**Background**

A regional education authority is equipping technical colleges with small robot cells. Students program them beside the machine, without a fence, and pick and place light parts. The authority buys by tender and needs a desktop six-axis collaborative arm. Price weighs heavily: this is a cheap product for its kind.

**Goals**

- Carry 1 kg, gripper included, at 350 mm from the shoulder axis.
- Turn each joint at 120°/s.
- Turn every joint at least ±120°, and the base and tool joints at least ±145°.
- Return to a taught point within ±0.5 mm.
- Sink no more than 3 mm at the tool under full payload at level reach.
- Pick and place through a lesson, and hold full payload at full reach for 10 minutes at any time.
- Run 2,500 hours over five years.
- Show status and accept simple commands at the arm itself.

**Constraints**

- Mass up to 4 kg, so that one teacher can carry it. Footprint up to 180 mm square, without cords.
- Existing benches have four M6 holes on 128 × 68 mm.
- Tool face to ISO 9409-1-31.5-4-M5, with 24 V, 0.5 A and data for a gripper.
- The bench supply gives 24 V at up to 9 A through a 5.5 mm barrel plug.
- The bench stop button has two normally closed contacts. Either must cut the drives, and restarting needs a deliberate reset. The arm may then sink, but no joint faster than 75°/s.
- No cable may hang outside between base and tool.
- A college technician must be able to change any drive with hand tools within an hour.
- Dry rooms, 15 to 25 °C.
- 2,000 arms a year.

The maker builds robots and instruments. It has machining, sheet metal, printing, electronics and assembly shops, and regular suppliers of castings, mouldings, extrusions, springs, gears, motors, cables and coatings.

The designer's answer:

**What 1 kg at 350 mm asks of each joint**

I take link lengths of 135 mm from shoulder to elbow and 120 mm from elbow to wrist. The tool face then stands 93 mm along and 65.5 mm across from the wrist-pitch axis, J4. Stretched out, it reaches 135 + 120 + √(93² + 65.5²) = 369 mm from the shoulder axis, J2.

The payload alone puts 9.81 × 0.369 = 3.6 N m on J2. I estimate the arm beyond J2 at 1.76 kg, centred 180 mm out, which adds 3.1 N m. J2 must therefore hold 6.7 N m. The same sum gives about 3.6 N m at J3, 1.4 at J4 and 0.7 at J5.

**Links side by side, so the elbow can fold**

With both links in one plane and a forked elbow, tubes of 34 mm half width folded to 120° would overlap for 34 / tan 30° = 59 mm from the elbow. Each link would have to be cut back over nearly half its length.

I set the links beside each other instead. The upper arm runs 90 mm to one side of the base axis, the forearm comes back to the middle, and the wrist stands 89 mm out again. The tubes pass with about 22 mm between them. The price is a bent load path, so the frames must be stiff in twist.

**Geared bus servos in three sizes**

Strain-wave drives would remove most of the backlash, but six of them don't suit a cheap arm. I buy 24 V servos with 500:1 spur gears, each with its own driver and absolute encoder. Rated torque is a third of stall.

| Joint | Needs, N m | Rated / peak, N m |
|---|---|---|
| J1 | no weight about its axis | 4.1 / 4.4 |
| J2 | 6.7 | 7.8 / 11.8 |
| J3 | 3.6 | 4.1 / 8.3 |
| J4 | 1.4 | 4.1 / 4.4 |
| J5 | 0.7 | 1.7 / 2.9 |
| J6 | none with a centred load | 1.7 / 2.9 |

The medium servo at J2 would lose 24 × 2.3 × (6.7 / 12.3)² = 16 W while holding. The large one loses 24 × 4 × (6.7 / 23.4)² = 8 W.

With every drive at its peak, the arm draws about 7.1 A of the 9 A supply.

**Getting the wires through a joint with a solid shaft**

No cable may show, yet a cheap servo has a solid 8 mm shaft on the joint axis. Hollow-shaft drives would solve this at a higher price. I make the joint's hub a crank instead. A splined web sits on the servo's shaft, an offset pin joins it to a second web, and the lead passes through the 8.5 mm gap between them and out along the axis.

The pin carries the torque in torsion. At J2's peak, 16 × 11.8 / (π × 0.012³) gives 35 MPa in the 12 mm pin, before the stress rise at its R2.5 roots. The 10 mm medium pin is loaded most, with 42 MPa at J3's peak. The small pin is 8.5 mm and sees 36 MPa at J4's peak. With a stress rise of 1.3 the worst pin sees 55 MPa, a third of 6061-T6's shear yield of about 160 MPa. Fatigue at the anodised roots still has to be worked out.

J1 and J5 meet no other link and could wind up their leads. A hardened dowel in each of these two hubs runs in an arc groove and stops the joint at ±170°, 5° past the controller's limit.

**Two bearings in a short joint**

J1 sees the largest tilting moment, about 7 N m at rest and 12 N m at J2's peak torque. Its two 6807 bearings stand 8.5 mm apart, so each carries up to 12 / 0.0085 = 1.4 kN. Their static rating is around 3 kN.

Outer races are pressed into an aluminium ring, which doesn't creep as plastic would. But 20 K of warming opens a 47 mm seat by its whole 0.01 mm grip, and J2 gets warmer, so these races need retaining compound too. The hub slides through the inner races with about 0.02 mm of play, so a brass nut can set the preload. Retaining compound then fills the play and locks the nut. The servo's spline has no shoulder, and 1 mm of end float takes up the length tolerances.

**Frames that carry, covers that only cover**

Die-cast aluminium frames would be stiffer and would cool the servos. At the same wall they would weigh about 1.7 times as much as glass-filled PBT, and J2 has little torque to spare. Printing would save the tools, but thirteen shells for each of 2,000 arms is 26,000 prints a year to finish. I choose injection moulding.

Each link splits near its widest line, so frame and cover both draw along the joint axis. The elbow-shaped frames also need a slide for the bore in their foot, and the head's cover one for its port. The radial holes in each foot have to be drilled and reamed. The frame takes all the load on 2.5 mm walls with 0.6° of draft. The shoulder, upper arm and forearm are PBT-GF30, with deep ribs running into the bearing cup. The wrist and head have short levers and stay in PC-ABS, as do the 2 mm covers.

Plastic creeps under a screw head, so the screws that hold the bearing rings, links and base plate are tightened on brass limiters or sleeves. The long links are open opposite their collars, so eight M3 screws go straight into the hub. An elbow-shaped link gives no straight path for a driver. Its screws go in radially from outside, under an adhesive band.

**A base within the footprint**

The base is a PC-ABS bell on a 5 mm aluminium plate, 148 mm square. The controller screen, switch and plugs sit at the back within the plate's outline. The bought controller module brings its own screen and keys, and a small light matrix in the head shows status near the tool.

**Stopping without brakes**

Six holding brakes would add mass and cost, and the brief allows the arm to sink. Each stop contact holds on one of two switches in series, and a latch waits for the reset key. While the drives are cut, a relay's resting contact on the base board shorts their rail, so the motors brake themselves. J3 sinks fastest, at about 150 × 3.6 / 12.3 = 44°/s, and J2 at 43°/s. Voltage drops in the drivers add to that, and I estimate less than 60°/s.

**Assembly and service**

1. Build each hub, its bearings, ring and nut as a unit, and let the compound cure.
2. Screw the unit into its frame, then push the servo's splined shaft into the hub and tighten its ears last.
3. Join the links outward from the base, threading the leads of J2 to J5 through their hubs. J1's lead follows once the base board is in.
4. Fit the flange, boards, panel and plate, then run every joint before closing the covers.

A servo comes out on the cover side, and its joint stays together. For J1 the base plate comes off.

**Check against the brief**

- **Payload and reach:** met for static torque, with 369 mm to the tool face, 6.7 N m against 7.8 rated at J2 and 3.6 against 4.1 at J3. The plastic frames' strength and creep aren't shown and must be calculated.
- **Speed:** missed with full payload at full reach. J2 manages 150 × (1 − 6.7 / 23.4) = 107°/s and J3 about 106°/s. J2 reaches 120°/s only below 4.7 N m. At the same no-load speed it needs a servo of at least 6.7 / 0.2 = 33.5 N m stall, and J3 one of 18 N m, both heavier. J2's also needs a larger shoulder, which has only about 1 mm left behind the motor.
- **Travel:** met if the other joints are posed to keep clear. The smallest limit is ±135°, with ±165° at the base and ±175° at the tool. Held straight, the arm touches the bench at about 116° of J2, and leaning back beyond 124° the elbow meets the panel. The controller must guard both, and keep the links off each other; so far the model has only fixed limits.
- **Repeatability:** missed by these figures. One count of a 12-bit encoder at J2 would be 0.54 mm at 350 mm, so the medium and large servos have 14-bit ones, with 0.13 mm. But I expect about half a degree of gear backlash, or 3 mm there. No weight holds J1 against its gears, nor J5 while the tool points down, so both need a friction drag. Its torque and wear have to be found by test.
- **Sag:** to be tested; I estimate 1.9 mm, half of it in J2's gears.
- **Duty:** picking and placing should bring J2 to about 50 °C, to be tested. The 10-minute hold is missed when warm: I estimate 15 minutes from cold but about 7 after steady work. The closed plastic shell is the cause. J2's stronger servo would lose 30% less; if that isn't enough, the shoulder needs a metal path for the heat. At 65 °C the controller stands the arm upright. Dry rooms need no seals, but the heat tests belong at 25 °C.
- **Life:** to be tested. The leads bend to estimated radii of 6 to 12 mm, and the crank pins push those of J1, J3, J4 and J5 aside near the ends of travel. They are the weak spot I can see, and a lead through J6 will share it. The servos' gears and motors have no life figure yet; their supplier must give one for these loads.
- **Status and commands:** met by the screen, keys and light matrix.
- **Mass:** met as drawn, 3.4 of 4 kg. At the present 13 g per N m of stall, the stronger servos for J2 and J3 add about 0.2 kg. The larger shoulder, the drags and J6's feed must fit in the 0.4 kg left.
- **Footprint:** met, 148 mm square of 180.
- **Bench, tool face, gripper feed and supply:** met, except perhaps for the flange's outside, by 6.6 mm holes on 128 × 68 mm, four M5 threads on 31.5 mm round a 20 mm recess, 24 V, 0.5 A and the bus at the head's socket, and a 7.1 A peak through an 8 A inlet. The flange's 58 mm outside must still be checked against the standard, and may need a turned step.
- **Stop and sinking speed:** to be tested. With the supply itself lost, a short that needs power would leave only gear friction to slow the arm. The relay's contact therefore closes by itself when power fails, and the test must cover that case too.
- **Hidden cables:** met from base to head, but missed over the last joint. A powered gripper's cord runs outside from the socket in the head's side and must follow the tool's turn. Its feed must go through J6's hub to a socket in the flange, with J5's kind of end stop and J5's limit of ±165° in place of ±175°. The flange has only 1 mm free over the hub and may have to grow longer for the socket.
- **Drive change within an hour:** to be tested.
- **Work without a fence:** to be tested. No joint has a torque sensor, so only the drivers' current limits hold back a push or a pinch. The controller must cap each current just above what the pose needs and back off on contact, where the model has one fixed limit per joint; measured pinch forces decide whether J2 and J3 need torque sensors. The model that follows still lacks the stronger servos at J2 and J3, the larger shoulder, the compound on the outer races, the friction drags at J1 and J5 and the gripper's feed through J6. It can't be released without them, nor before the warm hold and the pinch forces are settled.
- **Price:** not costed. Quotes for servos, bearings and moulds at 2,000 arms a year must come before the tender.

design.py (build123d, millimetres) builds the pieces and their assembly, and ends with product, the parts list, where each made piece names the folder of its shop programs. Part 1 of 2:

FILE: design.py
"""Desktop six-axis collaborative arm, 1 kg at 350 mm: bus servos in ribbed moulded frames under smooth covers."""

import math
from collections import namedtuple
from functools import cache

from build123d import *


# Axes. At zero the arm stands straight up. A joint's face is the middle of its running gap.
POSE = (-61.5, -11.5, -118.5, -56.5, -116, 0)
TRAVEL = (165, 135, 145, 145, 165, 175)  # each way; the controller's limits
SPEED, PAYLOAD = 120, 1
GAP = 0.5
BASE_HEIGHT = 97
SHOULDER_FOOT, SHOULDER_FACE = 79, 47
UPPER_LENGTH, UPPER_ROOT, UPPER_FACE = 135, 43, 48
FORE_LENGTH, FORE_ROOT, FORE_FACE = 120, 42, 43
WRIST_FOOT, WRIST_FACE = 46, 44
HEAD_FOOT, HEAD_FACE, HEAD_BACK = 49, 47.5, 43
FLANGE_LENGTH = 18

# Mouldings
WALL, COVER_WALL = 2.5, 2
DRAFT = 0.6
LEAN, BORE_LEAN = math.tan(math.radians(DRAFT)), math.tan(math.radians(1))
RIB, DEEP_RIB = 1.2, 1  # at their free edges
FLOOR = 3
SEAM = 0.15
LIP_HEIGHT, LIP_INSET, LIP_PLAY = 1.5, 1.3, 0.15
RIB_INSET = 1.9  # ribs and bosses end inside the wall
CROTCH = 4  # radius inside each bend
MARK_WIDTH, MARK_LENGTH, MARK_DEPTH = 1.2, 5, 0.5

# Fasteners: head diameter, key size, clearance hole, pitch
Thread = namedtuple("Thread", "head key clear pitch")
METRIC = {2.5: Thread(4.5, 2, 2.9, 0.45), 3: Thread(5.5, 2.5, 3.4, 0.5), 4: Thread(7, 3, 4.5, 0.7), 5: Thread(8.5, 4, 5.5, 0.8)}
INSERT_D, INSERT_LENGTH, BOSS_D = 3.5, 4, 7  # INSERT_D is the hole; the insert's knurl stands 0.2 a side beyond it and is melted in
CAP_SCREWS = {"Plate screw": (4, 8), "Carrier screw": (3, 12), "Ring screw M3": (3, 10), "Ring screw M2.5": (2.5, 8),
              "Link screw": (3, 10), "Servo screw": (2.5, 8), "Cover screw": (2.5, 8), "Board screw": (2.5, 6), "Screen screw": (2.5, 6)}
RADIAL_SCREW, FLANGE_SCREW = 6, 8
BUTTON_HEADS = {2.5: (4.7, 1.5), 3: (5.7, 1.65)}

# No structural screw clamps plastic: each is tightened on a brass limiter or sleeve that is pressed into the moulding
LIMITERS, LIMITER_HEAD, LIMITER_GRIP = {2.5: (4, 5.5), 3: (4.6, 6.4), 4: (5.8, 7.8)}, 0.6, 0.08  # screw: body, flange
SLEEVES, SLEEVE_LENGTH, SLEEVE_GRIP, REAM_STOCK = {2.5: 5, 3: 6}, 2, 0.05, 0.2

# Joints in three sizes: J1 and J2 large, J3 medium, J4 to J6 small.
# Each has two thin-section bearings, back to back against a land in their ring, which a nut on the hub preloads
Nut = namedtuple("Nut", "thread nose outside flats")
NUT_M35, NUT_M30 = Nut(35, 37.6, 40.5, 38), Nut(30, 32.2, 35, 33)
Crank = namedtuple("Crank", "pin web eye")  # diameter of the pin, thickness of both webs, and the lead's hole in the inner web
Size = namedtuple("Size", "name radius bore race outside width land nut window flange passage screw crank ring_circle face_circle radials")
LARGE = Size("large", 38, 35, 38.8, 47, 7, 1.5, NUT_M35, 43.8, 68, 28, 3, Crank(12, 5.5, 16), 59, 49, (30, 60, 120, 150, 210, 240, 300, 330))
MEDIUM = Size("medium", 34, 30, 33.8, 42, 7, 1.5, NUT_M30, 38.8, 60, 24, 3, Crank(10, 5, 13.5), 53, 49, ())
SMALL = Size("small", 29, 30, 32.4, 37, 4, 2.5, NUT_M30, 36.2, 50, 24, 2.5, Crank(8.5, 4, 15), 45, 0, (45, 135, 225, 300))  # the odd screw clocks the tool flange
BEARING_TOP = -0.5
JOURNAL_PLAY, SEAT_GRIP = 0.02, 0.01  # only the outer races are pressed; the hub slides through the inner ones
RING_SCREWS, LAND_HEIGHT, RING_PLAY = 6, 1, 0.26
NUT_PITCH, NUT_THICK, NUT_NOSE, NUT_FLATS = 0.75, 3.2, 0.3, 1.6
RELIEF_WIDTH, RELIEF_DEPTH, RELIEF_UNDER = 1.2, 0.5, 0.7  # the thread's relief reaches under the bearing, so that the nut never runs out of thread
CUP_WALL = 2.7
HUB_BACK, HUB_FACE, HUB_OVERHANG = 2, 9.5, 3.5
PILOT_D, PILOT_HEIGHT, MOUTH_D, MOUTH_FLOOR = 38, 1.5, 33, 4
NOTCH_DEPTH, NOTCH_CORNER, NOTCHES = 3.5, 2.2, {0: 7, 90: 10, 180: 7, 270: 7}  # angle: width; the wide one clocks the next link
KEY_FLANK = 2.4  # an arm's keys are cored out between their flanks
CRANK_HEIGHT, CRANK_FILLET, CRANK_INSET, EYE_INSET = 8.5, 2.5, 0.2, 0.3  # the lead passes between the webs
LEAD_CHAMFER, EYE_ARC, RIM_ARC, LEAD_RUN_OUT = 0.8, 180, 280, 0.5  # on each edge that the lead can touch
BACK_CUTTER, BACK_CUTTER_PAST = 10, 0.2  # the 45 degree cutter for the chamfers between the webs
FACE_SCREWS = 8
RADIAL_AT, BAND_WIDTH, BAND_THICK, BAND_WRAP = 5.7, 7.2, 0.25, 359
RADIAL_TAP, RING_TAP, DRILL_PAST = 5.5, {2.5: 6.5, 3: 8.5}, 1.5
FOOT_SEAM, FOOT_PLAY, FLANGE_PLAY = 10.8, 0.28, 0.03

# End stops guard the leads of J1 and J5, where no link is in the way of a full turn: a hardened pin in the hub runs in an arc groove of the ring
EndStop = namedtuple("EndStop", "pin circle angle")
END_STOPS, STOPPED = {LARGE: EndStop(4, LARGE.ring_circle, 315), SMALL: EndStop(3, 44, 330)}, ("J1", "J5")
STOP_TRAVEL, GROOVE_DEPTH, GROOVE_PLAY = 170, 3, 0.5
DOWEL_LENGTH, DOWEL_GRIP, DOWEL_LEAD_IN = 12, 0.02, 0.3

# A servo's shaft has 25 serrations and is a push fit in its hub, with no shoulder or screw: it goes in until the servo's ears seat
SHAFT_D, SHAFT_LENGTH, SPLINE_TEETH, SPLINE_ROOT, SPLINE_GRIP, SPLINE_LEAD_IN = 8, 6, 25, 7.2, 0.01, 0.5
END_FLOAT, SHAFT_SHORT = 1, 0.5  # between hub and case; the lengths of a joint add up to 0.7 either way at the worst

# Drives in three sizes: 24 V motors of 12,500 rpm behind 500:1 spur gears, 150 degrees a second at no load.
# A servo is rated at a third of its stall torque, and its driver limits the current to that of the joint's peak torque
Drive = namedtuple("Drive", "stall amps grams")
LARGE_DRIVE, MEDIUM_DRIVE, SMALL_DRIVE = Drive(23.4, 4, 300), Drive(12.3, 2.3, 160), Drive(5.1, 1, 62)
RATIO, RATED_SHARE, SHAFT_GRAMS = 500, 1 / 3, 4

# Bus servos: the case reaches `head` beyond the output axis and `tail` along the link
Servo = namedtuple("Servo", "size head tail width height rear rear_end can can_height ear side plug drive peak")
J1_SERVO = Servo(LARGE, 17, 38, 30, 27, 3, 10, 22, 8.5, 26.5, 18, "Nano-Fit 2x2", MEDIUM_DRIVE, 4.4)
J2_SERVO = Servo(LARGE, 21, 44, 35, 30, 10, 5, 26, 15, 26.5, 35, "Nano-Fit 2x2", LARGE_DRIVE, 11.8)
J3_SERVO = Servo(MEDIUM, 17, 38, 30, 27, 3, 10, 22, 8.5, 24, 28, "Nano-Fit 2x2", MEDIUM_DRIVE, 8.3)
J4_SERVO = Servo(SMALL, 17, 38, 30, 27, 3, 10, 22, 8.5, 21.5, 28, "Nano-Fit 2x2", MEDIUM_DRIVE, 4.4)
WRIST_SERVO = Servo(SMALL, 16, 29, 25, 29, 0, 0, 0, 0, 21.5, 24, "JST EH 4", SMALL_DRIVE, 2.9)
EAR_THICK, EAR_SPREAD, EAR_OUT, EAR_DROP = 3.5, 4.5, 4, 10
SOCKET_X, SOCKET_RISE, SOCKET_SUNK = -4, 4.5, 4.5  # side sockets of the medium and large servos
BACK_IN_X, BACK_OUT, BACK_SOCKET, BACK_BRIDGE_X = 9, (2, 12.5), 5, -5.5  # sockets and tie bridge on the small servos' backs

# Links. Each is drawn with its output axis along Z; `rounds` are the outer radii of a bend along X and Z.
Elbow = namedtuple("Elbow", "foot face servo rounds wells")
SHOULDER = Elbow(SHOULDER_FOOT, SHOULDER_FACE, J2_SERVO, (44, 44), (-54,))
WRIST = Elbow(WRIST_FOOT, WRIST_FACE, WRIST_SERVO, (34, 38), (-13,))
HEAD = Elbow(HEAD_FOOT, HEAD_FACE, WRIST_SERVO, None, ())
Arm = namedtuple("Arm", "length root face size servo depths root_rounds rounds wells ring")  # ring: diameter of the rib that joins the tubes of the hub's screws
UPPER = Arm(UPPER_LENGTH, UPPER_ROOT, UPPER_FACE, LARGE, J3_SERVO, (37, 34.5), (50, 44), (46, 42), (-95, -35), 54)
FORE = Arm(FORE_LENGTH, FORE_ROOT, FORE_FACE, MEDIUM, J4_SERVO, (33.5, 30), (42, 40), (36, 36), (-84, -44), 53)
SEAM_Z, SEAM_RISE = 0.6, 1.5
WELL_OUT, WELL_OVAL, WELL_WALL, WELL_SEAT = 0.78, (4.7, 3.1), 1.5, -2.5  # WELL_OUT: share of the half width
SHOULDER_WELL_OUT, WRIST_WELL_OUT = 0.4, 0.62
CAP_LENGTH, CAP_CROWN, CAP_SQUEEZE = 8, 34, 0.06
CAP_BEAD, CAP_BEAD_AT, CAP_LEDGE, CAP_NOTCH = 0.12, (7.2, 6.2), 0.5, (0.9, 1.8, 2.2)
CAP_CENTRE = (0, -WELL_OUT * CAP_CROWN, CAP_CROWN * math.sqrt(1 - WELL_OUT ** 2) + 0.3)
RIB_EDGE, GRID_EDGE, CROSS_RIBS, SCREW_TUBE = 6, -7, 4, 7.2  # an arm's grid and the rings round its hub stand up past the seam
LONG_RIBS = (-18, -9, 0, 9, 18)
BUTTRESS_Y, BUTTRESS_EDGE, BUTTRESS_END = 26.5, -21, -13  # the shoulder's walls on both sides of its servo
TIE_POST, TIE_POST_X, GUSSET = 4, 6, 5
RIB_POST, ARM_TIE, SHOULDER_TIE, POST_PAST = 3, -15, -8, 5  # a slimmer post on the ribs, the levels of its tie, and its length beyond
TIE_DROP, J1_TIE_DROP, J5_TIE_DROP = 6, 26, 18  # a lead is tied this far under the top of its servo, and furthest where the travel is longest

# Head
HEAD_BELLY, HEAD_BELLY_Z, HEAD_BACK_R, HEAD_EDGE, HEAD_BRANCH_R, HEAD_BLEND = 29.7, 14, 28.5, 3, 28.2, 5  # the barrel swells to its seam for draft
HEAD_SEAM_CORNER = 8
MATRIX_SIDE, MATRIX_HEIGHT, MATRIX_CORNER, MATRIX_SUNK = 24, 14, 3, 0.5
MATRIX_PLAY, MATRIX_WALL, CRUSH, CRUSH_RIB = 0.15, 1.8, 0.1, (1.8, 9)
HOOK_GAP, HOOK_WIDTH, HOOK_UNDER = 2.5, 3, 4  # a slot beside and under the module
MATRIX_SEAT = MATRIX_SUNK + MATRIX_HEIGHT - HEAD_BACK
BOARD_THICK, BOARD_HOLE = 1.6, 2.7
STANDOFF_X, STANDOFF_Y, STANDOFF_LENGTH = (-8, 12), 9, 12
STANDOFFS = [(x, s * STANDOFF_Y) for x in STANDOFF_X for s in (-1, 1)]
TOOL_BOARD_Z, TOOL_BOARD_R, TOOL_BOARD_FLAT, HEADER_X, HEADER_PITCH = -23.1, 25.3, 24.5, 2, 2.54
PORT_Z, PORT_SIZE = TOOL_BOARD_Z + 1.3, (13, 11)

# Tool face: ISO 9409-1-31.5-4-M5
TOOL_CIRCLE, TOOL_THREAD, TOOL_RECESS, TOOL_RECESS_DEPTH, TOOL_PIN, TOOL_WALL = 31.5, 5, 20, 4, 5, 6
FLANGE_MARK = 1.5  # cutter of the flange's zero mark

# Base
PLATE_SIDE, PLATE_THICK, PLATE_SHIFT, PLATE_CORNER = 148, 5, 8, 3
BENCH_PITCH, BENCH_HOLE = (128, 68), 6.6  # for M6, with heads and key clear of bell and panel
BASE_R, BASE_TOP_R, BASE_WALL = 58, 56.7, 3
BASE_SHOULDER, BASE_NECK, BASE_ROUNDS = 76, 84, (12, 7)
BASE_LEDGE, BASE_LEDGE_AT = 0.3, 67  # the fine line under the shoulder
BASE_WELLS, BASE_WELL_D, BASE_WELL_WALL, BASE_WELL_FLOOR = (78, 48), 8.2, 2, FLOOR
BASE_WEB = 1.6  # ties each well to the wall over its whole height
CARRIER_D, CARRIER_THICK, CARRIER_SKIRT = 73, 2, 24

# Panel at the back of the base, seen from behind: X across, Y up, Z out
PANEL_Y, PANEL_DEPTH, PANEL_WALL, PANEL_CORNER = 47, 26, 2.2, 5
PANEL_HALF, PANEL_TOP, BAY_HALF, BAY_TOP = 38, 88, 63, 33
PANEL_SCREWS = ((-28, 80), (28, 80), (-22, 8), (22, 8))
BOARD_SCREWS = ((-29, 34), (-29, 69), (29, 69), (36, 19))
BOARD_Z = 5
BOARD_OUTLINE = ((-34, 14), (30, 14), (30, 5), (59.5, 5), (59.5, 30), (34, 30), (34, 74), (-34, 74))
LEAD_WINDOW = (1, 20, 32, 14)  # x, y, width, height
SCREEN_SIDE, SCREEN_THICK, SCREEN_SUNK, SCREEN_Y, SCREEN_SCREWS = 54, 13, 5, 45, (28, 44)
SCREEN_SOCKET, SCREEN_PLUG = (-14, -6.5), 5.4
SWITCH_AT, SWITCH_HOLE = (-49, 17), (12.9, 19.2)
JACK_AT, JACK_AXIS, JACK_LUGS = (35, 38.5), 5, ((-12, 0, 90), (-6, 0, 90), (-5, -4.5, 0), (-5, 4.5, 0))
STOP_AT, STOP_POLES, STOP_PITCH, STOP_PLUG, STOP_ENTRY = (60, 18.5), 4, 5.08, 13.5, 5
PANEL_BOSS = 8
PLUG_LENGTH, CORD_D, FERRITE_D, FERRITE_LENGTH = 38, 4, 19, 30

UP = (Align.CENTER, Align.CENTER, Align.MIN)
DOWN = (Align.CENTER, Align.CENTER, Align.MAX)


def seat(size):
    """Levels in a joint are measured from its face. The inner end of the bearings:"""
    return BEARING_TOP - 2 * size.width - size.land


def crank_end(size):
    return seat(size) - HUB_OVERHANG - CRANK_HEIGHT - size.crank.web


def servo_top(size):
    return crank_end(size) - END_FLOAT


def polar(d, angles):
    return [(d / 2 * math.cos(math.radians(a)), d / 2 * math.sin(math.radians(a))) for a in angles]


def spaced(count):
    return [(k + 0.5) * 360 / count for k in range(count)]


def corners(pitches):
    return [(i * pitches[0] / 2, j * pitches[1] / 2) for i in (-1, 1) for j in (-1, 1)]


def ring_holes(size):
    return polar(size.ring_circle, spaced(RING_SCREWS))


def face_holes(size):
    return polar(size.face_circle, spaced(FACE_SCREWS)) if size.face_circle else []


def stop_holes(size):
    return polar(END_STOPS[size].circle, [END_STOPS[size].angle]) if size in END_STOPS else []


def groove_arc(size):
    """Start, middle and end of the centre line of a ring's groove."""
    stop = END_STOPS[size]
    half = STOP_TRAVEL - math.degrees(2 * GROOVE_PLAY / stop.circle)
    return polar(stop.circle, (stop.angle - half, stop.angle, stop.angle + half))


def groove_width(size):
    return END_STOPS[size].pin + 2 * GROOVE_PLAY


def serrations(grip=0.0):
    """Corners of the spline's outline, with a land on each crest and in each root."""
    flanks = ((SPLINE_ROOT, -0.39), (SHAFT_D, -0.11), (SHAFT_D, 0.11), (SPLINE_ROOT, 0.39))
    return [p for k in range(SPLINE_TEETH) for d, share in flanks for p in polar(d + grip, [90 + (k + share) * 360 / SPLINE_TEETH])]


def limiter_hole(screw):
    return LIMITERS[screw][0] - LIMITER_GRIP


def tie_post(servo):
    """The lead that goes on through a joint is tied to a post beside the servo."""
    return -TIE_POST_X if servo.can else TIE_POST_X, max(servo.width / 2 + 6, servo.size.outside / 2 + 1)


def tie_drop(servo):
    return J1_TIE_DROP if servo is J1_SERVO else J5_TIE_DROP if servo is WRIST_SERVO else TIE_DROP


def ears(servo):
    """Where the servo's four ears bear on their bosses, from the top of its case."""
    return [p for s in (-1, 1) for p in ((servo.ear, s * EAR_SPREAD, 0), (-servo.side, s * (servo.width / 2 + EAR_OUT), -EAR_DROP))]


# ---------------------------------------------------------------- drafted features

def pin(d, z0, z1, at=(0, 0), lean=LEAN):
    """A round of diameter d at z0 that widens toward z1."""
    plane, height = Plane((*at, z0), x_dir=(0.6, 0.8, 0), z_dir=(0, 0, z1 - z0)), abs(z1 - z0)
    return Solid.make_cone(d / 2, d / 2 + lean * height, height, plane) if lean else Solid.make_cylinder(d / 2, height, plane)


def rod(d, z0, z1, at=(0, 0)):
    return pin(d, z0, z1, at, 0)


def rib(a, b, z0, z1, thick=RIB, fall=0.0):
    """A rib from a to b with its root at z1. Its free edge is at z0 at a, and `fall` nearer to the root at b."""
    a, b = Vector(*a), Vector(*b)
    along = (b - a).normalized()
    across = Vector(-along.Y, along.X)
    edge = [(p + Vector(0, 0, z), along * i, across * j) for p, z, i, j in ((a, z0, -1, -1), (b, z0 + fall, 1, -1), (b, z0 + fall, 1, 1), (a, z0, -1, 1))]
    return Solid.make_loft([Wire.make_polygon([p + side * (thick / 2) + (Vector(0, 0, z1 - p.Z) + (end + side) * (LEAN * abs(z1 - p.Z))) * rooted for p, end, side in edge])
                            for rooted in (0, 1)], ruled=True)


def ring_rib(d, z0, z1, thick=RIB):
    return pin(d + thick, z0, z1) - pin(d - thick, z0, z1, lean=-BORE_LEAN)


def oval(at, z0, z1, grow=0.0):
    """A cover's screw well, which has its nominal size where it meets the skin at `at`."""
    return Solid.make_loft([Wire([Edge.make_ellipse(*(r + grow + LEAN * (at[2] - z) for r in WELL_OVAL), Plane((at[0], at[1], z)))]) for z in (z0, z1)], ruled=True)


def insert_hole(at, z0, z1):
    """A seat for a heat-set insert, cored on toward the boss's root."""
    return pin(INSERT_D, z0, max(z1, z0 + INSERT_LENGTH + 2), at, -LEAN)


def radial(radius, angle):
    """A place on the axis of a screw under a band; Z points outward."""
    return Rot(0, 0, angle) * Pos(radius, 0, RADIAL_AT) * Rot(0, 90, 0)


def zero_mark(size, z0, z1):
    """A groove in a collar, open at z1."""
    return rib((size.radius - MARK_DEPTH, 0), (size.radius + 2, 0), z0, z1, MARK_WIDTH)


def band_groove(size):
    z0, z1 = RADIAL_AT - BAND_WIDTH / 2 - 0.1, RADIAL_AT + BAND_WIDTH / 2 + 0.1
    return rod(2 * size.radius + 4, z0, z1) - rod(2 * (size.radius - BAND_THICK), z0, z1)


# ---------------------------------------------------------------- skins

def tube(runs):
    """A pipe through elliptic sections (inner point, outer point, half width). Two sections give a straight, three a bend."""
    arc = [1, math.sqrt(0.5), 1]

    def quarters(section):
        (ax, az), (bx, bz), half = section
        centre, u, v = Vector(ax + bx, 0, az + bz) / 2, Vector(bx - ax, 0, bz - az) / 2, Vector(0, half, 0)
        poles = [centre + (u * x + v * y) / arc[k % 2] for k, (x, y) in enumerate(polar(2, range(45, 406, 45)))]
        return [poles[k:k + 3] for k in range(0, 8, 2)]

    faces = [Face.make_bezier_surface(list(net), [[a * b for b in arc] for a in (arc if len(run) == 3 else (1, 1))])
             for run in runs for net in zip(*map(quarters, run))]
    ends = [Face(Wire([Edge.make_bezier(*q, weights=arc) for q in quarters(s)])) for s in (runs[0][0], runs[-1][-1])]
    return Solid(Shell(faces + ends)).fix()


def bend(x, way, radius, face, rounds, depth, width, inset):
    """Sections from a link's tube round into the collar at x. way: the side that the outer curve is on."""
    def collar(z):
        return radius + LEAN * (face - z) - inset

    inner, along, up = CROTCH + inset, rounds[0] - inset, rounds[1] - inset
    zi, zo = depth(x - way * radius) - inset, inset - depth(x + way * radius)
    xi, xo = x - way * collar(zi), x + way * collar(zo)
    xa, xb, za, zb, end = xi - way * inner, xo - way * along, zi + inner, zo + up, face - GAP / 2 - inset / 4
    return (((xa, depth(xa) - inset), (xb, inset - depth(xb)), width((xa + xb) / 2) - inset),
            ((xi, zi), (xo, zo), collar(0)),
            ((x - way * collar(za), za), (x + way * collar(zb), zb), collar((za + zb) / 2)),
            ((x - way * collar(end), end), (x + way * collar(end), end), collar(end)))


def half_width(link, x):
    near = link.servo.size.radius + LEAN * link.face
    far, length = (link.size.radius + LEAN * link.root, link.length) if isinstance(link, Arm) else (link.servo.size.radius, link.foot)
    return near + (near - far) * x / length


def half_depth(link, x):
    return link.depths[1] + (link.depths[1] - link.depths[0]) * x / link.length if isinstance(link, Arm) else link.servo.size.radius


def head_skin(inset):
    end, foot = HEAD_FACE - GAP / 2 - inset / 4, HEAD_FOOT - GAP / 2 - inset / 4
    back, belly, front = [((inset - r, z), (r - inset, z), r - inset) for r, z in ((HEAD_BACK_R, inset - HEAD_BACK), (HEAD_BELLY, HEAD_BELLY_Z), (SMALL.radius, end))]
    branch = [((x, r - inset), (x, inset - r), r - inset) for r, x in ((SMALL.radius, -foot), (HEAD_BRANCH_R, 0))]
    with BuildPart() as head:
        add(tube([(back, belly), (belly, front)]))
        fillet(head.edges().group_by(Axis.Z)[0], HEAD_EDGE - inset * 0.8)
        add(tube([branch]))
        fillet(head.edges(Select.NEW), HEAD_BLEND + inset)
    return head.part


@cache
def skin(link, inset=0.0):
    """The outer body of a link, or the body that lies `inset` under its surface."""
    if link is HEAD:
        return head_skin(inset)
    sizes = (lambda x: half_depth(link, x), lambda x: half_width(link, x), inset)
    radius = link.servo.size.radius
    d, m, e, f = bend(0, 1, radius, link.face, link.rounds, *sizes)
    if isinstance(link, Arm):
        c, n, b, a = bend(-link.length, -1, link.size.radius, link.root, link.root_rounds, *sizes)
        return tube([(a, b), (b, n, c), (c, d), (d, m, e), (e, f)])
    x, r = GAP / 2 + inset / 4 - link.foot, radius - inset
    return tube([(((x, r), (x, -r), r), d), (d, m, e), (e, f)])


def seam_line(link):
    """Corners (x, z, radius) of the seam in side view: along the tube's widest line, then up into each collar."""
    def sweep(x, way, radius, rounds):
        peak, low = (CROTCH + rounds[1]) / 2 + SEAM_RISE, rounds[1] - half_depth(link, x + way * radius) + SEAM_RISE
        return [(x - way * 5, SEAM_Z, 0.47 * min(rounds)), (x + way * 0.8, peak + 0.4, 2.5), (x + way * (radius + 2), low - 2 * (peak - low) / radius, 0)]

    if link is HEAD:
        line = [(-9, SEAM_Z, 16), (3, 26.5, 3), (31, 14.5, 0)]
    else:
        line = sweep(0, 1, link.servo.size.radius, link.rounds)
    if isinstance(link, Arm):
        return sweep(-link.length, -1, link.size.radius, link.root_rounds)[::-1] + line
    return [(FOOT_SEAM - link.foot - LEAN * (60 + SEAM_Z), -60, 0), (FOOT_SEAM - link.foot, SEAM_Z, HEAD_SEAM_CORNER if link is HEAD else 3)] + line


def above(line, shift=(0, 0), reach=250):
    """All that lies on the +Z side of a line in side view."""
    with BuildPart() as side:
        with BuildSketch(Plane.XZ) as outline:
            Polygon((-reach, line[0][1] + shift[1]), *[(x + shift[0], z + shift[1]) for x, z, _ in line], (reach, line[-1][1] + shift[1]), (reach, reach), (-reach, reach), align=None)
            for x, z, radius in line:
                if radius:
                    fillet(outline.vertices().sort_by_distance((x + shift[0], z + shift[1], 0))[0], radius)
        extrude(amount=reach, both=True)
    return side.part


def frame_side(link, past=0.0):
    """The frame's side of the seam, reaching `past` it into the cover."""
    return above(seam_line(link), (0 if isinstance(link, Arm) else past, -past))


def wells(link):
    """Where the cover's screws meet the skin."""
    out = WELL_OUT if isinstance(link, Arm) else SHOULDER_WELL_OUT if link is SHOULDER else WRIST_WELL_OUT
    return [(x, s * out * half_width(link, x), -half_depth(link, x) * math.sqrt(1 - out ** 2)) for x in link.wells for s in (-1, 1)]


def ceiling(link, x, y):
    """The inside of the frame's wall or of its cup over a point."""
    if math.hypot(x, y) < link.servo.size.radius - 3:
        return link.face + seat(link.servo.size) - FLOOR
    return (half_depth(link, x) - WALL) * math.sqrt(max(1 - (y / (half_width(link, x) - WALL)) ** 2, 0))


def mount(link):
    """The face of the joint that carries a link, in the link's own frame."""
    if isinstance(link, Arm):
        return Pos(-link.length, 0, link.root) * Rot(180, 0, 0)
    return Location(Plane((-link.foot, 0, 0), x_dir=(0, 0, 1), z_dir=(1, 0, 0)))


def foot_plate(link):
    """The inner face of the ring that an elbow stands on."""
    return Plane((FOOT_SEAM + LIP_HEIGHT - link.foot, 0, SEAM_Z - LIP_HEIGHT), z_dir=(1, 0, -LEAN))


def keys(size, outer, cored):
    """Keys that enter the notches of the hub, in the joint's frame."""
    def ribs(width):
        return [(s * (width - KEY_FLANK) / 2, KEY_FLANK) for s in (-1, 1)] if cored else [(0, width)]

    return [Rot(0, 0, a) * rib((size.flange / 2 - NOTCH_DEPTH + 1.7, y), (outer, y), HUB_BACK, HUB_FACE + 0.5, thick) for a, w in NOTCHES.items() for y, thick in ribs(w - 0.4)]


def bearing_cup(size, face):
    """The room for a joint's ring, with the holes in its floor and the zero mark outside."""
    floor = face + seat(size)
    return [pin(2 * (size.radius - CUP_WALL), floor, face, lean=BORE_LEAN), rod(size.window, floor - FLOOR - 0.5, face),
            *[rod(limiter_hole(size.screw), floor - FLOOR - 0.5, floor + 1, p) for p in ring_holes(size)], zero_mark(size, face - MARK_LENGTH, face)]


def braced_post(servo, top, root, reach):
    """The tie post beside a servo whose case ends at `top`, with two gussets against the pull on the tie."""
    (x, y), level = tie_post(servo), top - tie_drop(servo)
    outer = level if servo is J1_SERVO else top - TIE_DROP  # a gusset that joins a frame's wall stays on its side of the seam
    return [pin(TIE_POST, level - TIE_POST, root, (x, y)), rib((x, y), (x + math.copysign(GUSSET, x), y), level + 9, root), rib((x, y), (x, reach), outer + 9, root)]


def cross_ribs(arm):
    last = min(arm.wells[1], -arm.servo.tail - 3.5)
    return [arm.wells[0] + k * (last - arm.wells[0]) / (CROSS_RIBS - 1) for k in range(CROSS_RIBS)]


def rib_post(link):
    """The lead that comes into an arm or the shoulder is tied here, to a post on a crossing of the ribs."""
    return (SHOULDER.wells[0], 0, SHOULDER_TIE) if link is SHOULDER else (cross_ribs(link)[1], LONG_RIBS[1], ARM_TIE)


def tail_rib(link, x, y):
    """A rib that runs from x under the servo's tail into the bearing cup."""
    size = link.servo.size
    return rib((x, y), (-math.sqrt((size.radius - 1.5) ** 2 - y * y), y), link.face + servo_top(size) + 2, link.face - 3)


def arm_ribs(arm):
    """A deep grid that runs unbroken from the rings round the hub to the cup, between two inner walls that pass the servo."""
    hub, root, across = Pos(-arm.length, 0), arm.face - 3, cross_ribs(arm)
    inner, outer = PILOT_D / 2 + 1.6, arm.ring / 2
    parts = [hub * ring_rib(2 * inner, GRID_EDGE, root), hub * ring_rib(2 * outer, GRID_EDGE + 1, root, DEEP_RIB)]
    parts += [hub * pin(SCREW_TUBE + 2 * RIB, GRID_EDGE + 0.5, root, p) for p in face_holes(arm.size)]
    parts += [hub * Rot(0, 0, a) * rib((outer, 0), (44, 0), 26, root, DEEP_RIB) for a in spaced(FACE_SCREWS)[1:-1]]
    parts += [hub * Rot(0, 0, a) * rib((outer, 0), (50, 0), RIB_EDGE + 1, root) for a in (-48, 48)]
    for y in LONG_RIBS:
        start = math.sqrt(outer ** 2 - y * y) - arm.length
        parts += [rib((start, y), (across[-1], y), GRID_EDGE + 1.5, root, DEEP_RIB), tail_rib(arm, across[-1], y)]
    for x in across:
        parts += [rib((x, -40), (x, 40), RIB_EDGE, root), rib((x, LONG_RIBS[0]), (x, LONG_RIBS[-1]), GRID_EDGE + 2, root, DEEP_RIB + 0.1)]
    (x0, y0, _), (x1, y1, _), (x2, y2) = *wells(arm)[1::2], tie_post(arm.servo)
    edge, end = WELL_SEAT + 0.5, arm.face + servo_top(arm.servo.size)
    for s in (-1, 1):
        parts += [rib((x0, s * y0), (x1, s * y1), edge, root), rib((x1, s * y1), (x2, s * y2), edge, root, fall=end - edge)]
    return parts


def shoulder_ribs():
    """Two buttresses tie the cup to the far side of the foot, and a bulkhead ties them together."""
    foot, root, (bulkhead,) = FOOT_SEAM + 0.5 - SHOULDER_FOOT, SHOULDER_FACE - 3, SHOULDER.wells
    fall = SHOULDER_FACE + servo_top(LARGE) - BUTTRESS_EDGE
    return [*[tail_rib(SHOULDER, foot, y) for y in (wells(SHOULDER)[0][1], 0, wells(SHOULDER)[1][1])], rib((bulkhead, -40), (bulkhead, 40), RIB_EDGE - 3, root),
            *[rib((foot, s * BUTTRESS_Y), (BUTTRESS_END, s * BUTTRESS_Y), BUTTRESS_EDGE, root, fall=fall) for s in (-1, 1)]]


def frame_ribs(link):
    """Bosses and ribs on the inside of a frame."""
    servo, size = link.servo, link.servo.size
    top, root = link.face + servo_top(size), link.face - 3
    parts = [pin(BOSS_D, top + z, root, (x, y)) for x, y, z in ears(servo)]
    parts.append(rib((servo.ear, -EAR_SPREAD), (servo.ear, EAR_SPREAD), top + 1, root))
    for s in (-1, 1):
        parts.append(rib((servo.ear, s * EAR_SPREAD), (size.radius, s * EAR_SPREAD), top + 1, root))
        parts.append(rib((-servo.side, s * (servo.width / 2 + EAR_OUT)), (-servo.side, s * 40), top - EAR_DROP + 1, root))
    for x, y, _ in wells(link):
        parts += [pin(BOSS_D, WELL_SEAT, root, (x, y)), rib((x, y), (x, 1.4 * y), RIB_EDGE - 2, root, 2)]
    if link is not HEAD:
        parts += braced_post(servo, top, root, size.radius)
    if link not in (WRIST, HEAD):
        x, y, z = rib_post(link)
        parts += [pin(RIB_POST, z - POST_PAST, root, (x, y)), *(shoulder_ribs() if link is SHOULDER else arm_ribs(link))]
    return parts


@cache
def link_frame(link):
    """The half of a link that carries the load: a tray with a cup for its own joint and a seat on the hub before it."""
    size, face = link.servo.size, link.face
    carried = link.size if isinstance(link, Arm) else size
    with BuildPart() as room:
        add(skin(link, WALL))
        add(pin(2 * size.radius - 0.8, face + seat(size) - FLOOR, face + 1), mode=Mode.SUBTRACT)
        if isinstance(link, Arm):
            add(mount(link) * pin(2 * carried.radius - 0.8, HUB_FACE + FLOOR, -1), mode=Mode.SUBTRACT)
        else:
            if link is HEAD:  # the wall runs straight on under the round corner of the seam, so that the core draws
                x, y = foot_plate(link).origin.X, size.radius - WALL - 0.2
                add(rib((x, -y), (x, y), 2, -12, 2 * HEAD_SEAM_CORNER))
            split(bisect_by=foot_plate(link))
    with BuildPart() as ribs:
        add(frame_ribs(link))
        add(skin(link, RIB_INSET), mode=Mode.INTERSECT)
    with BuildPart() as frame:
        add(skin(link) & frame_side(link))
        add(skin(link, LIP_INSET) & frame_side(link, LIP_HEIGHT))
        add(room.part, mode=Mode.SUBTRACT)
        add(ribs.part)
        add(bearing_cup(size, face), mode=Mode.SUBTRACT)
        for x, y, z in ears(link.servo):
            add(insert_hole((x, y), face + servo_top(size) + z, ceiling(link, x, y)), mode=Mode.SUBTRACT)
        for x, y, _ in wells(link):
            add(insert_hole((x, y), WELL_SEAT, ceiling(link, x, y)), mode=Mode.SUBTRACT)
        with Locations(mount(link)):
            if isinstance(link, Arm):
                add(pin(2 * (carried.radius - CUP_WALL), HUB_FACE, 0, lean=BORE_LEAN), mode=Mode.SUBTRACT)
                add([rod(limiter_hole(carried.screw), HUB_FACE - 1, HUB_FACE + FLOOR + 0.5, p) for p in face_holes(carried)], mode=Mode.SUBTRACT)
                add([pin(SCREW_TUBE - 0.4, HUB_FACE + FLOOR, link.root - GRID_EDGE + 1, p) for p in face_holes(carried)], mode=Mode.SUBTRACT)
                add(zero_mark(carried, MARK_LENGTH, 0), mode=Mode.SUBTRACT)
            else:
                add([rod(size.flange + FOOT_PLAY, 0, HUB_FACE), pin(size.flange + FOOT_PLAY, 0.8, 0, lean=1), band_groove(size)], mode=Mode.SUBTRACT)
                add(zero_mark(size, MARK_LENGTH / 2, 0), mode=Mode.SUBTRACT)  # the band's butt joint carries it on
            add(rod(PILOT_D + FOOT_PLAY, HUB_FACE - 1, HUB_FACE + FLOOR + 0.6), mode=Mode.SUBTRACT)
            add(keys(carried, carried.radius - 1.5, cored=isinstance(link, Arm)))
    return frame.part


def elbow_frame(link):
    """Sleeves in the skirt, screwed down on the hub, carry the link as shear pins."""
    size = link.servo.size
    with BuildPart() as frame:
        add(link_frame(link))
        with Locations(mount(link)):
            add([radial(size.flange / 2, a) * rod(SLEEVES[size.screw] - SLEEVE_GRIP, -1, 5) for a in size.radials], mode=Mode.SUBTRACT)
    return frame.part


def cover_shell(link):
    with BuildPart() as cover:
        add(skin(link))
        add(frame_side(link, SEAM), mode=Mode.SUBTRACT)
        add(skin(link, COVER_WALL).cut(*[oval(at, WELL_SEAT, -45, WELL_WALL) for at in wells(link)]) if link.wells else skin(link, COVER_WALL), mode=Mode.SUBTRACT)
        add(skin(link, LIP_INSET - LIP_PLAY) & frame_side(link, LIP_HEIGHT + 2 * SEAM), mode=Mode.SUBTRACT)
        for at in wells(link):
            add([oval(at, at[2] + CAP_LENGTH, -45), oval(at, WELL_SEAT - FLOOR, at[2], -CAP_LEDGE),
                 rod(METRIC[2.5].clear, WELL_SEAT - FLOOR - 1, WELL_SEAT + 1, at[:2])], mode=Mode.SUBTRACT)
    return cover.part


# ---------------------------------------------------------------- frames and covers

def make_shoulder_frame():
    return elbow_frame(SHOULDER)


def make_shoulder_cover():
    return cover_shell(SHOULDER)


def make_upper_arm_frame():
    return link_frame(UPPER)


def make_upper_arm_cover():
    return cover_shell(UPPER)


def make_forearm_frame():
    return link_frame(FORE)


def make_forearm_cover():
    return cover_shell(FORE)


def make_wrist_frame():
    return elbow_frame(WRIST)


def make_wrist_cover():
    return cover_shell(WRIST)


def make_head_frame():
    return elbow_frame(HEAD)


def head_port():
    """One opening for the USB-C socket on the tool board and the tool socket (JST SH, four pins) under it."""
    with BuildPart() as port:
        with BuildSketch(Plane.YZ.offset(TOOL_BOARD_FLAT - 2)):
            with Locations((0, PORT_Z)):
                RectangleRounded(*PORT_SIZE, 3.5)
        extrude(amount=10, taper=-1)
    return port.part


def hook_slot(top, bottom, grow=0.0):
    return rib((-MATRIX_SIDE / 2 - HOOK_GAP - grow, 0), (HOOK_UNDER - MATRIX_SIDE / 2 + grow, 0), top, bottom, HOOK_WIDTH + 2 * grow)


def make_head_cover():
    """Crush ribs hold the light matrix on its header; a hook, put down the slot and under its back, draws it off the cover's two screws."""
    screws, rib_at = [(STANDOFF_X[0], s * STANDOFF_Y) for s in (-1, 1)], (MATRIX_SIDE + CRUSH_RIB[0]) / 2 - CRUSH
    ribs = [(rib_at, 0), (0, rib_at), (0, -rib_at), (-rib_at, 4), (-rib_at, -4)]
    with BuildPart() as cover:
        add(cover_shell(HEAD))
        add(hook_slot(MATRIX_SEAT + MATRIX_WALL, 1 - HEAD_BACK, 1.4))
        with BuildSketch(Plane.XY.offset(MATRIX_SEAT + MATRIX_WALL)):
            RectangleRounded(MATRIX_SIDE + 2 * MATRIX_WALL, MATRIX_SIDE + 2 * MATRIX_WALL, MATRIX_CORNER + MATRIX_WALL)
        extrude(amount=MATRIX_HEIGHT + 1, dir=(0, 0, -1), taper=-DRAFT)
        add([pin(BOSS_D, TOOL_BOARD_Z, MATRIX_SEAT + 1, p) for p in screws])
        with BuildSketch(Plane.XY.offset(MATRIX_SEAT)):
            RectangleRounded(MATRIX_SIDE, MATRIX_SIDE, MATRIX_CORNER)
            offset(amount=MATRIX_PLAY)
        extrude(amount=MATRIX_HEIGHT + 1, dir=(0, 0, -1), taper=-DRAFT, mode=Mode.SUBTRACT)
        add([pin(CRUSH_RIB[0], MATRIX_SEAT, MATRIX_SEAT - CRUSH_RIB[1], p, -2 * BORE_LEAN) for p in ribs])
        add(hook_slot(MATRIX_SEAT + MATRIX_WALL + 0.5, -HEAD_BACK - 1), mode=Mode.SUBTRACT)
        with Locations((HEADER_X, 0, MATRIX_SEAT)):
            Box(7, 12, 6, mode=Mode.SUBTRACT)
        for p in screws:
            add([rod(METRIC[2.5].head + 0.4, MATRIX_SEAT - 1, MATRIX_SEAT + 2.7, p), rod(METRIC[2.5].clear, MATRIX_SEAT, TOOL_BOARD_Z, p)], mode=Mode.SUBTRACT)
        add(head_port(), mode=Mode.SUBTRACT)
    return cover.part


def make_screw_cap():
    """A soft plug for a screw well, held by a bead on the well's ledge; its crown follows the cover and has a notch for a pick."""
    gap, width, depth = CAP_NOTCH
    with BuildPart() as cap:
        add(oval((0, 0, 0), CAP_LENGTH, -CAP_LENGTH, CAP_SQUEEZE))
        with Locations(CAP_CENTRE):
            Cylinder(CAP_CROWN, 20, rotation=(0, 90, 0), mode=Mode.INTERSECT)
        add(oval((0, 0, 0), *CAP_BEAD_AT, CAP_BEAD))
        add(rib((-2.2, -0.3), (2.2, -0.3), 3, CAP_LENGTH, 2), mode=Mode.SUBTRACT)
        add(rib((gap - WELL_OVAL[0], 0), (-WELL_OVAL[0] - 1, 0), depth, -CAP_LENGTH, width), mode=Mode.SUBTRACT)
    return cap.part


def band(size):
    """Self-adhesive film that hides a joint's radial screws."""
    with BuildPart() as film:
        with BuildSketch(Plane.XZ):
            with Locations((size.radius - BAND_THICK / 2, RADIAL_AT)):
                Rectangle(BAND_THICK, BAND_WIDTH)
        revolve(axis=Axis.Z, revolution_arc=BAND_WRAP)
    return film.part


def make_large_band():
    return band(LARGE)


def make_small_band():
    return band(SMALL)


# ---------------------------------------------------------------- base

PANEL = Plane((0, PANEL_Y, 0), x_dir=(-1, 0, 0), z_dir=(0, 1, 0))
PANEL_INSIDE = Plane((0, PANEL_Y - WALL, 0), z_dir=(0, -1, -LEAN))


def make_base_plate():
    with BuildPart() as plate:
        with BuildSketch():
            with Locations((0, PLATE_SHIFT)):
                RectangleRounded(PLATE_SIDE, PLATE_SIDE, PLATE_CORNER)
            with Locations(corners(BENCH_PITCH)):
                Circle(BENCH_HOLE / 2, mode=Mode.SUBTRACT)
            with Locations(corners(BASE_WELLS)):
                Circle(4 / 2, mode=Mode.SUBTRACT)
        extrude(amount=PLATE_THICK)
    return plate.part


def bell(inset=0.0):
    """The base's body of revolution, or the one that lies `inset` under its surface."""
    neck, top = LARGE.radius - inset, BASE_HEIGHT - GAP / 2 - inset
    knees = [(BASE_TOP_R - inset, BASE_SHOULDER - 0.65 * inset), (neck + 0.15, BASE_NECK - 0.65 * inset)]
    side = BASE_TOP_R + BORE_LEAN * (BASE_SHOULDER - BASE_LEDGE_AT)
    ledge = [(side + BASE_LEDGE, BASE_LEDGE_AT - BASE_LEDGE), (side, BASE_LEDGE_AT)]
    with BuildPart() as body:
        with BuildSketch(Plane.YZ) as profile:
            Polygon((0, -inset), (BASE_R - inset, -inset), *([] if inset else ledge), *knees, (neck, top), (0, top), align=None)
            for knee, radius in zip(knees, (BASE_ROUNDS[0] - inset, BASE_ROUNDS[1] + inset)):
                fillet(profile.vertices().sort_by_distance((*knee, 0))[0], radius)
        revolve(axis=Axis.Z)
    return body.part


def panel_outline(inset=0.0, bottom=0.0):
    """An upright for the screen, on a wider bay for the switch and the stop terminal."""
    half = [(BAY_HALF, bottom), (BAY_HALF - LEAN * BAY_TOP, BAY_TOP), (PANEL_HALF + LEAN * (PANEL_TOP - BAY_TOP), BAY_TOP), (PANEL_HALF, PANEL_TOP)]
    with BuildSketch() as outline:
        Polygon(*half, *[(-x, y) for x, y in half[::-1]], align=None)
        fillet([v for v in outline.vertices() if v.Y > BAY_TOP + 1 or abs(v.X) > PANEL_HALF + 2], PANEL_CORNER)
        if inset:
            offset(amount=-inset, kind=Kind.INTERSECTION)
    return outline.sketch


def lead_window():
    with BuildPart() as window:
        with BuildSketch(PANEL.offset(-5)):
            with Locations(LEAD_WINDOW[:2]):
                RectangleRounded(*LEAD_WINDOW[2:], 3)
        extrude(amount=6, taper=-2)
    return window.part


def make_base_housing():
    floor, root = BASE_HEIGHT + seat(LARGE) - FLOOR, BASE_NECK + 2
    with BuildPart() as room:
        add(bell(BASE_WALL))
        add(pin(2 * LARGE.radius - 0.8, floor, BASE_HEIGHT), mode=Mode.SUBTRACT)
        split(bisect_by=PANEL_INSIDE)
        add([pin(BASE_WELL_D + 2 * BASE_WELL_WALL, 0, root, p) for p in corners(BASE_WELLS)], mode=Mode.SUBTRACT)
        add([Rot(0, 0, a) * rib((LARGE.radius + 1.5, 0), (BASE_R, 0), floor - 16, root, 1.6) for a in (0, 180, 250, 290)], mode=Mode.SUBTRACT)
        add([rib(p, Vector(p).normalized() * BASE_R, 0.5, root, BASE_WEB) for p in corners(BASE_WELLS)], mode=Mode.SUBTRACT)
    with BuildPart() as back:
        extrude(PANEL * panel_outline(), amount=5, dir=(0, -1, 0))
        split(bisect_by=Plane((0, PANEL_Y - WALL, PANEL_TOP), z_dir=(0, 1, -LEAN)))
    with BuildPart() as housing:
        add(bell())
        split(bisect_by=PANEL.offset(-1), keep=Keep.BOTTOM)
        add(back.part)
        add(room.part, mode=Mode.SUBTRACT)
        add(bearing_cup(LARGE, BASE_HEIGHT), mode=Mode.SUBTRACT)
        for p in corners(BASE_WELLS):
            add([pin(BASE_WELL_D, BASE_WELL_FLOOR, root + 2, p), rod(limiter_hole(4), -1, BASE_WELL_FLOOR + 1, p)], mode=Mode.SUBTRACT)
        add(lead_window(), mode=Mode.SUBTRACT)
        with Locations(PANEL):
            for points, height in ((BOARD_SCREWS, BOARD_Z), (PANEL_SCREWS, PANEL_BOSS)):
                add([pin(BOSS_D, height, -1, p) for p in points])
                add([pin(INSERT_D, height, -1, p, -LEAN) for p in points], mode=Mode.SUBTRACT)
            cheek = PANEL_HALF - PANEL_WALL - 0.9  # the cheeks and the brow locate the panel
            add([rib((s * cheek, BAY_TOP + 14), (s * cheek, PANEL_TOP - 26), BOARD_Z - 1, -1, 1.4) for s in (-1, 1)])
            add(rib((-18, PANEL_TOP - PANEL_WALL - 1), (18, PANEL_TOP - PANEL_WALL - 1), BOARD_Z - 1, -1, 1.4))
    return housing.part


def make_panel():
    floor, board = PANEL_DEPTH - SCREEN_SUNK, BOARD_Z + BOARD_THICK
    with BuildPart() as room:
        extrude(panel_outline(PANEL_WALL, 0.3), amount=PANEL_DEPTH - PANEL_WALL, dir=(0, 0, 1), taper=DRAFT)
        with BuildSketch(Plane.XY.offset(floor - PANEL_WALL)):
            with Locations((0, SCREEN_Y)):
                RectangleRounded(SCREEN_SIDE + 4.4, SCREEN_SIDE + 4.4, 6)
        extrude(amount=SCREEN_SUNK + 1, taper=-1, mode=Mode.SUBTRACT)
        add([pin(BOSS_D + 1.4, PANEL_BOSS, PANEL_DEPTH, p) for p in PANEL_SCREWS], mode=Mode.SUBTRACT)
        add([rib((x, y), (x, y + math.copysign(8, y - SCREEN_Y)), PANEL_BOSS + 1, PANEL_DEPTH, 2.4) for x, y in PANEL_SCREWS], mode=Mode.SUBTRACT)
    with BuildPart() as panel:
        extrude(panel_outline(0, 0.3), amount=PANEL_DEPTH, dir=(0, 0, 1), taper=DRAFT)
        fillet(panel.faces().sort_by(Axis.Z)[-1].edges(), 2)
        add(room.part, mode=Mode.SUBTRACT)
        split(bisect_by=Plane.XY.offset(SEAM))
        with BuildSketch(Plane.XY.offset(floor)):
            with Locations((0, SCREEN_Y)):
                RectangleRounded(SCREEN_SIDE + 0.4, SCREEN_SIDE + 0.4, 4)
        extrude(amount=SCREEN_SUNK + 1, taper=-1, mode=Mode.SUBTRACT)
        with BuildSketch(Plane.XY.offset(floor - PANEL_WALL - 1)):
            with Locations((SCREEN_SOCKET[0], SCREEN_Y + SCREEN_SOCKET[1])):
                RectangleRounded(20, 22, 2)
            with Locations([(x, y + SCREEN_Y) for x, y in corners(SCREEN_SCREWS)]):
                Circle(METRIC[2.5].clear / 2)
            with Locations(SWITCH_AT):
                Rectangle(*SWITCH_HOLE)  # for a 21 x 15 rocker switch
        extrude(amount=SCREEN_SUNK + 5, mode=Mode.SUBTRACT)
        for p in PANEL_SCREWS:
            add([pin(METRIC[2.5].head + 0.7, PANEL_BOSS + FLOOR, PANEL_DEPTH, p), rod(METRIC[2.5].clear, PANEL_BOSS, PANEL_DEPTH, p)], mode=Mode.SUBTRACT)
        with BuildSketch(Plane.YZ.offset(JACK_AT[0])):
            with Locations((JACK_AT[1], board + JACK_AXIS)):
                Circle(5.1)
        extrude(amount=5, mode=Mode.SUBTRACT)
        with BuildSketch(Plane.YZ.offset(STOP_AT[0] - 1)):
            with Locations((STOP_AT[1], board + 7.7)):
                RectangleRounded(STOP_POLES * STOP_PITCH + 1, 16, 0.5)
        extrude(amount=5, mode=Mode.SUBTRACT)
    return panel.part

def make_servo_carrier():
    """The cup that hangs the J1 servo under the base's neck, open for the servo's tail and for the leads."""
    top, case = seat(LARGE) - FLOOR, servo_top(LARGE)
    under = top - CARRIER_THICK
    with BuildPart() as carrier:
        add(pin(CARRIER_D, top, top - CARRIER_SKIRT, lean=-LEAN))
        add(pin(CARRIER_D - 2 * CARRIER_THICK - 0.4, under, top - CARRIER_SKIRT), mode=Mode.SUBTRACT)
        for end in ((-CARRIER_D, 0), (0, CARRIER_D)):
            add(rib((0, 0), end, under - 1.5, top - CARRIER_SKIRT, J1_SERVO.width + 3), mode=Mode.SUBTRACT)
        for x, y, z in ears(J1_SERVO):
            out = (CARRIER_D / 2 - 1.3) / math.hypot(x, y)
            add([pin(BOSS_D, case + z, top - 1, (x, y)), rib((x, y), (x * out, y * out), case + z + 1, top - 1)])
            add(insert_hole((x, y), case + z, under), mode=Mode.SUBTRACT)
        add(braced_post(J1_SERVO, case, top - 1, tie_post(J1_SERVO)[1] + GUSSET))
        add([rod(LARGE.window, under, top), *[rod(limiter_hole(3), under, top, p) for p in ring_holes(LARGE)]], mode=Mode.SUBTRACT)
    return carrier.part


# ---------------------------------------------------------------- joints

def tapped(d, depth):
    """A blind thread down from z = 0, over its deeper core hole."""
    return rod(d, 1, -depth) + rod(d - METRIC[d].pitch, 0, -depth - DRILL_PAST)


def hub_journal(size):
    """(radius, z) from the crank's end, over the nut's thread and the journal, to the back of the flange."""
    root, journal, end, neck = size.bore / 2 - RELIEF_DEPTH, (size.bore - JOURNAL_PLAY) / 2, crank_end(size), seat(size) - HUB_OVERHANG
    return [(root - 0.5, end), (root, end + 0.5), (root, neck), (journal, neck + RELIEF_DEPTH), (journal, BEARING_TOP), (size.race / 2, BEARING_TOP), (size.race / 2, HUB_BACK)]


def hub_flange(size):
    """(radius, z) from the back of the flange to the pilot."""
    flange, pilot, end = (size.flange - FLANGE_PLAY) / 2, PILOT_D / 2, HUB_FACE + PILOT_HEIGHT
    return [(flange - 0.3, HUB_BACK), (flange, HUB_BACK + 0.3), (flange, HUB_FACE - 0.5), (flange - 0.5, HUB_FACE), (pilot, HUB_FACE), (pilot, end - 0.4), (pilot - 0.4, end)]


def hub_inside(size):
    """(radius, z) of the lead's passage, from its wide mouth to the inner web."""
    mouth, passage, end = MOUTH_D / 2, size.passage / 2, HUB_FACE + PILOT_HEIGHT
    return [(mouth + 0.6, end), (mouth, end - 0.6), (mouth, MOUTH_FLOOR), (passage + 1.5, MOUTH_FLOOR), (passage, MOUTH_FLOOR - 1.5),
            (passage, seat(size) - HUB_OVERHANG + size.crank.web)]


def crank_pin(size):
    """The pin stands as far out as the nut lets it, and opposite the lead at the middle of the travel."""
    return 0, size.crank.pin / 2 + CRANK_INSET + RELIEF_DEPTH - size.bore / 2


def crank_eye(size):
    return 0, (size.passage - size.crank.eye) / 2 - EYE_INSET


def lead_chamfers(size):
    """On both ends of the eye and on the outer web's rim. Those that stop short run out as their cutters leave them."""
    neck, eye, rim, c = seat(size) - HUB_OVERHANG, size.crank.eye / 2, size.bore / 2 - RELIEF_DEPTH, LEAD_CHAMFER
    floor, top, past, at = neck - CRANK_HEIGHT, neck + size.crank.web, BACK_CUTTER_PAST, Pos(*crank_eye(size))

    def edge(r, z, way, middle, arc):
        section = Face(Wire.make_polygon([(r - way * past, 0, z + past), (r + way * (c + past), 0, z + past), (r - way * past, 0, z - c - past)]))
        return Rot(0, 0, middle - arc / 2) * Solid.revolve(section, arc, Axis.Z)

    return [at * pin(2 * (eye - past), neck + c + past, neck - past, lean=1), at * edge(eye, top, 1, 270, EYE_ARC), edge(rim, floor, -1, 90, RIM_ARC),
            *[at * pin(0.1, top - c - LEAD_RUN_OUT + 0.08, top + 0.1, p, 1) for p in polar(2 * (eye - LEAD_RUN_OUT), (270 - EYE_ARC / 2, 270 + EYE_ARC / 2))],
            *[pin(BACK_CUTTER - 0.06, floor + past, floor - 2 * c, p, -1) for p in polar(2 * (rim - c - past) + BACK_CUTTER, (90 - RIM_ARC / 2, 90 + RIM_ARC / 2))]]


def hub(size):
    """Runs in the bearings and carries the next link. Its inner end is a crank: a splined web on the servo's shaft, a round pin and a second web.
    The lead passes the pin to the axis and goes on through the eye; the pin meets it only from about 135 degrees of travel."""
    neck = seat(size) - HUB_OVERHANG
    with BuildPart() as part:
        with BuildSketch(Plane.XZ):
            Polygon((0, crank_end(size)), *hub_journal(size), *hub_flange(size), *hub_inside(size), (0, hub_inside(size)[-1][1]), align=None)
            with Locations((size.bore / 2, seat(size) + RELIEF_UNDER)):
                Rectangle(2 * RELIEF_DEPTH, RELIEF_WIDTH, align=(Align.CENTER, Align.MAX), mode=Mode.SUBTRACT)
        revolve(axis=Axis.Z)
        with BuildSketch(Plane.XZ.offset(-crank_pin(size)[1])):
            with Locations((size.crank.pin / 2, neck)):
                RectangleRounded(size.bore, CRANK_HEIGHT, CRANK_FILLET, align=(Align.MIN, Align.MAX))
        revolve(axis=Axis((*crank_pin(size), 0), (0, 0, 1)), mode=Mode.SUBTRACT)
        add(rod(size.crank.eye, neck - CRANK_FILLET, neck + size.crank.web, crank_eye(size)), mode=Mode.SUBTRACT)
        for cutter in lead_chamfers(size):
            add(cutter, mode=Mode.SUBTRACT)
        with BuildSketch(Plane.XY.offset(crank_end(size))):
            Polygon(*serrations(), align=None)
        extrude(amount=size.crank.web + CRANK_FILLET, mode=Mode.SUBTRACT)
        add(pin(SPLINE_ROOT + 2 * SPLINE_LEAD_IN, crank_end(size), crank_end(size) + 1, lean=-1), mode=Mode.SUBTRACT)
        with BuildSketch():
            for angle, width in NOTCHES.items():
                with Locations(Rot(0, 0, angle) * Pos(size.flange / 2, 0)):
                    RectangleRounded(2 * NOTCH_DEPTH, width, NOTCH_CORNER)
            for p in face_holes(size):
                with Locations(p):
                    Circle(size.screw / 2)
        extrude(amount=HUB_FACE, mode=Mode.SUBTRACT)
        for angle in size.radials:
            add(radial(size.flange / 2, angle) * tapped(size.screw, RADIAL_TAP), mode=Mode.SUBTRACT)
        for p in stop_holes(size):
            bore = END_STOPS[size].pin - DOWEL_GRIP
            add(rod(bore, HUB_BACK, HUB_FACE, p) + pin(bore, HUB_FACE - DOWEL_LEAD_IN, HUB_FACE, p, 1), mode=Mode.SUBTRACT)
    return part.part


def ring_outside(size):
    r = size.radius - CUP_WALL - RING_PLAY / 2
    return [(r - 0.5, seat(size)), (r, seat(size) + 0.5), (r, BEARING_TOP)]


def ring_seat(size, way):
    """(radius, z) of the inner (1) or outer (-1) seat, from its mouth to the land."""
    r, mouth = (size.outside - SEAT_GRIP) / 2, seat(size) if way > 0 else BEARING_TOP
    return [(r + 0.3, mouth), (r, mouth + way * 0.3), (r, mouth + way * size.width), (r - LAND_HEIGHT, mouth + way * size.width)]


def ring_mark(size):
    """The centre of a nick in a grooved ring's rim, which is set to the frame's zero mark."""
    return ring_outside(size)[-1][0] - MARK_DEPTH + groove_width(size) / 2, 0


def bearing_ring(size):
    """An outer race is pressed in from each end, up to the land. The small ring's core holes open into its groove."""
    with BuildPart() as ring:
        with BuildSketch(Plane.XZ):
            Polygon(*ring_outside(size), *ring_seat(size, -1), *ring_seat(size, 1)[::-1], align=None)
        revolve(axis=Axis.Z)
        add([Pos(*p, seat(size)) * Rot(180, 0, 0) * tapped(size.screw, RING_TAP[size.screw]) for p in ring_holes(size)], mode=Mode.SUBTRACT)
        if size in END_STOPS:
            with BuildSketch(Plane.XY.offset(BEARING_TOP)):
                SlotArc(Edge.make_three_point_arc(*groove_arc(size)), groove_width(size))
            extrude(amount=-GROOVE_DEPTH, mode=Mode.SUBTRACT)
            add(rod(groove_width(size), BEARING_TOP - GROOVE_DEPTH, BEARING_TOP, ring_mark(size)), mode=Mode.SUBTRACT)
    return ring.part


def nut_outside(nut):
    """(radius, z) from the nose, which bears on the inner race alone, to the back."""
    r = nut.outside / 2
    return [(nut.nose / 2, 0), (nut.nose / 2, -NUT_NOSE), (r, -NUT_NOSE), (r, 0.5 - NUT_THICK), (r - 0.5, -NUT_THICK)]


def bearing_nut(nut):
    """Turned up until the joint has no rock and a light drag, while the slow retaining compound on journal and thread is wet.
    That fills the journal's play and locks the nut, and cures before the hub unit meets any plastic."""
    with BuildPart() as part:
        with BuildSketch(Plane.XZ):
            Polygon((nut.thread / 2, 0), (nut.thread / 2, -NUT_THICK), *nut_outside(nut)[::-1], align=None)
        revolve(axis=Axis.Z)
        with BuildSketch(Plane.XY.offset(-NUT_THICK)):
            with PolarLocations(nut.flats / 2, 2):
                Rectangle(3, nut.outside, align=(Align.MIN, Align.CENTER))
        extrude(amount=NUT_FLATS, mode=Mode.SUBTRACT)
    return part.part


def make_bearing_nut_m35():
    return bearing_nut(NUT_M35)


def make_bearing_nut_m30():
    return bearing_nut(NUT_M30)


def make_large_hub():
    return hub(LARGE)


def make_medium_hub():
    return hub(MEDIUM)
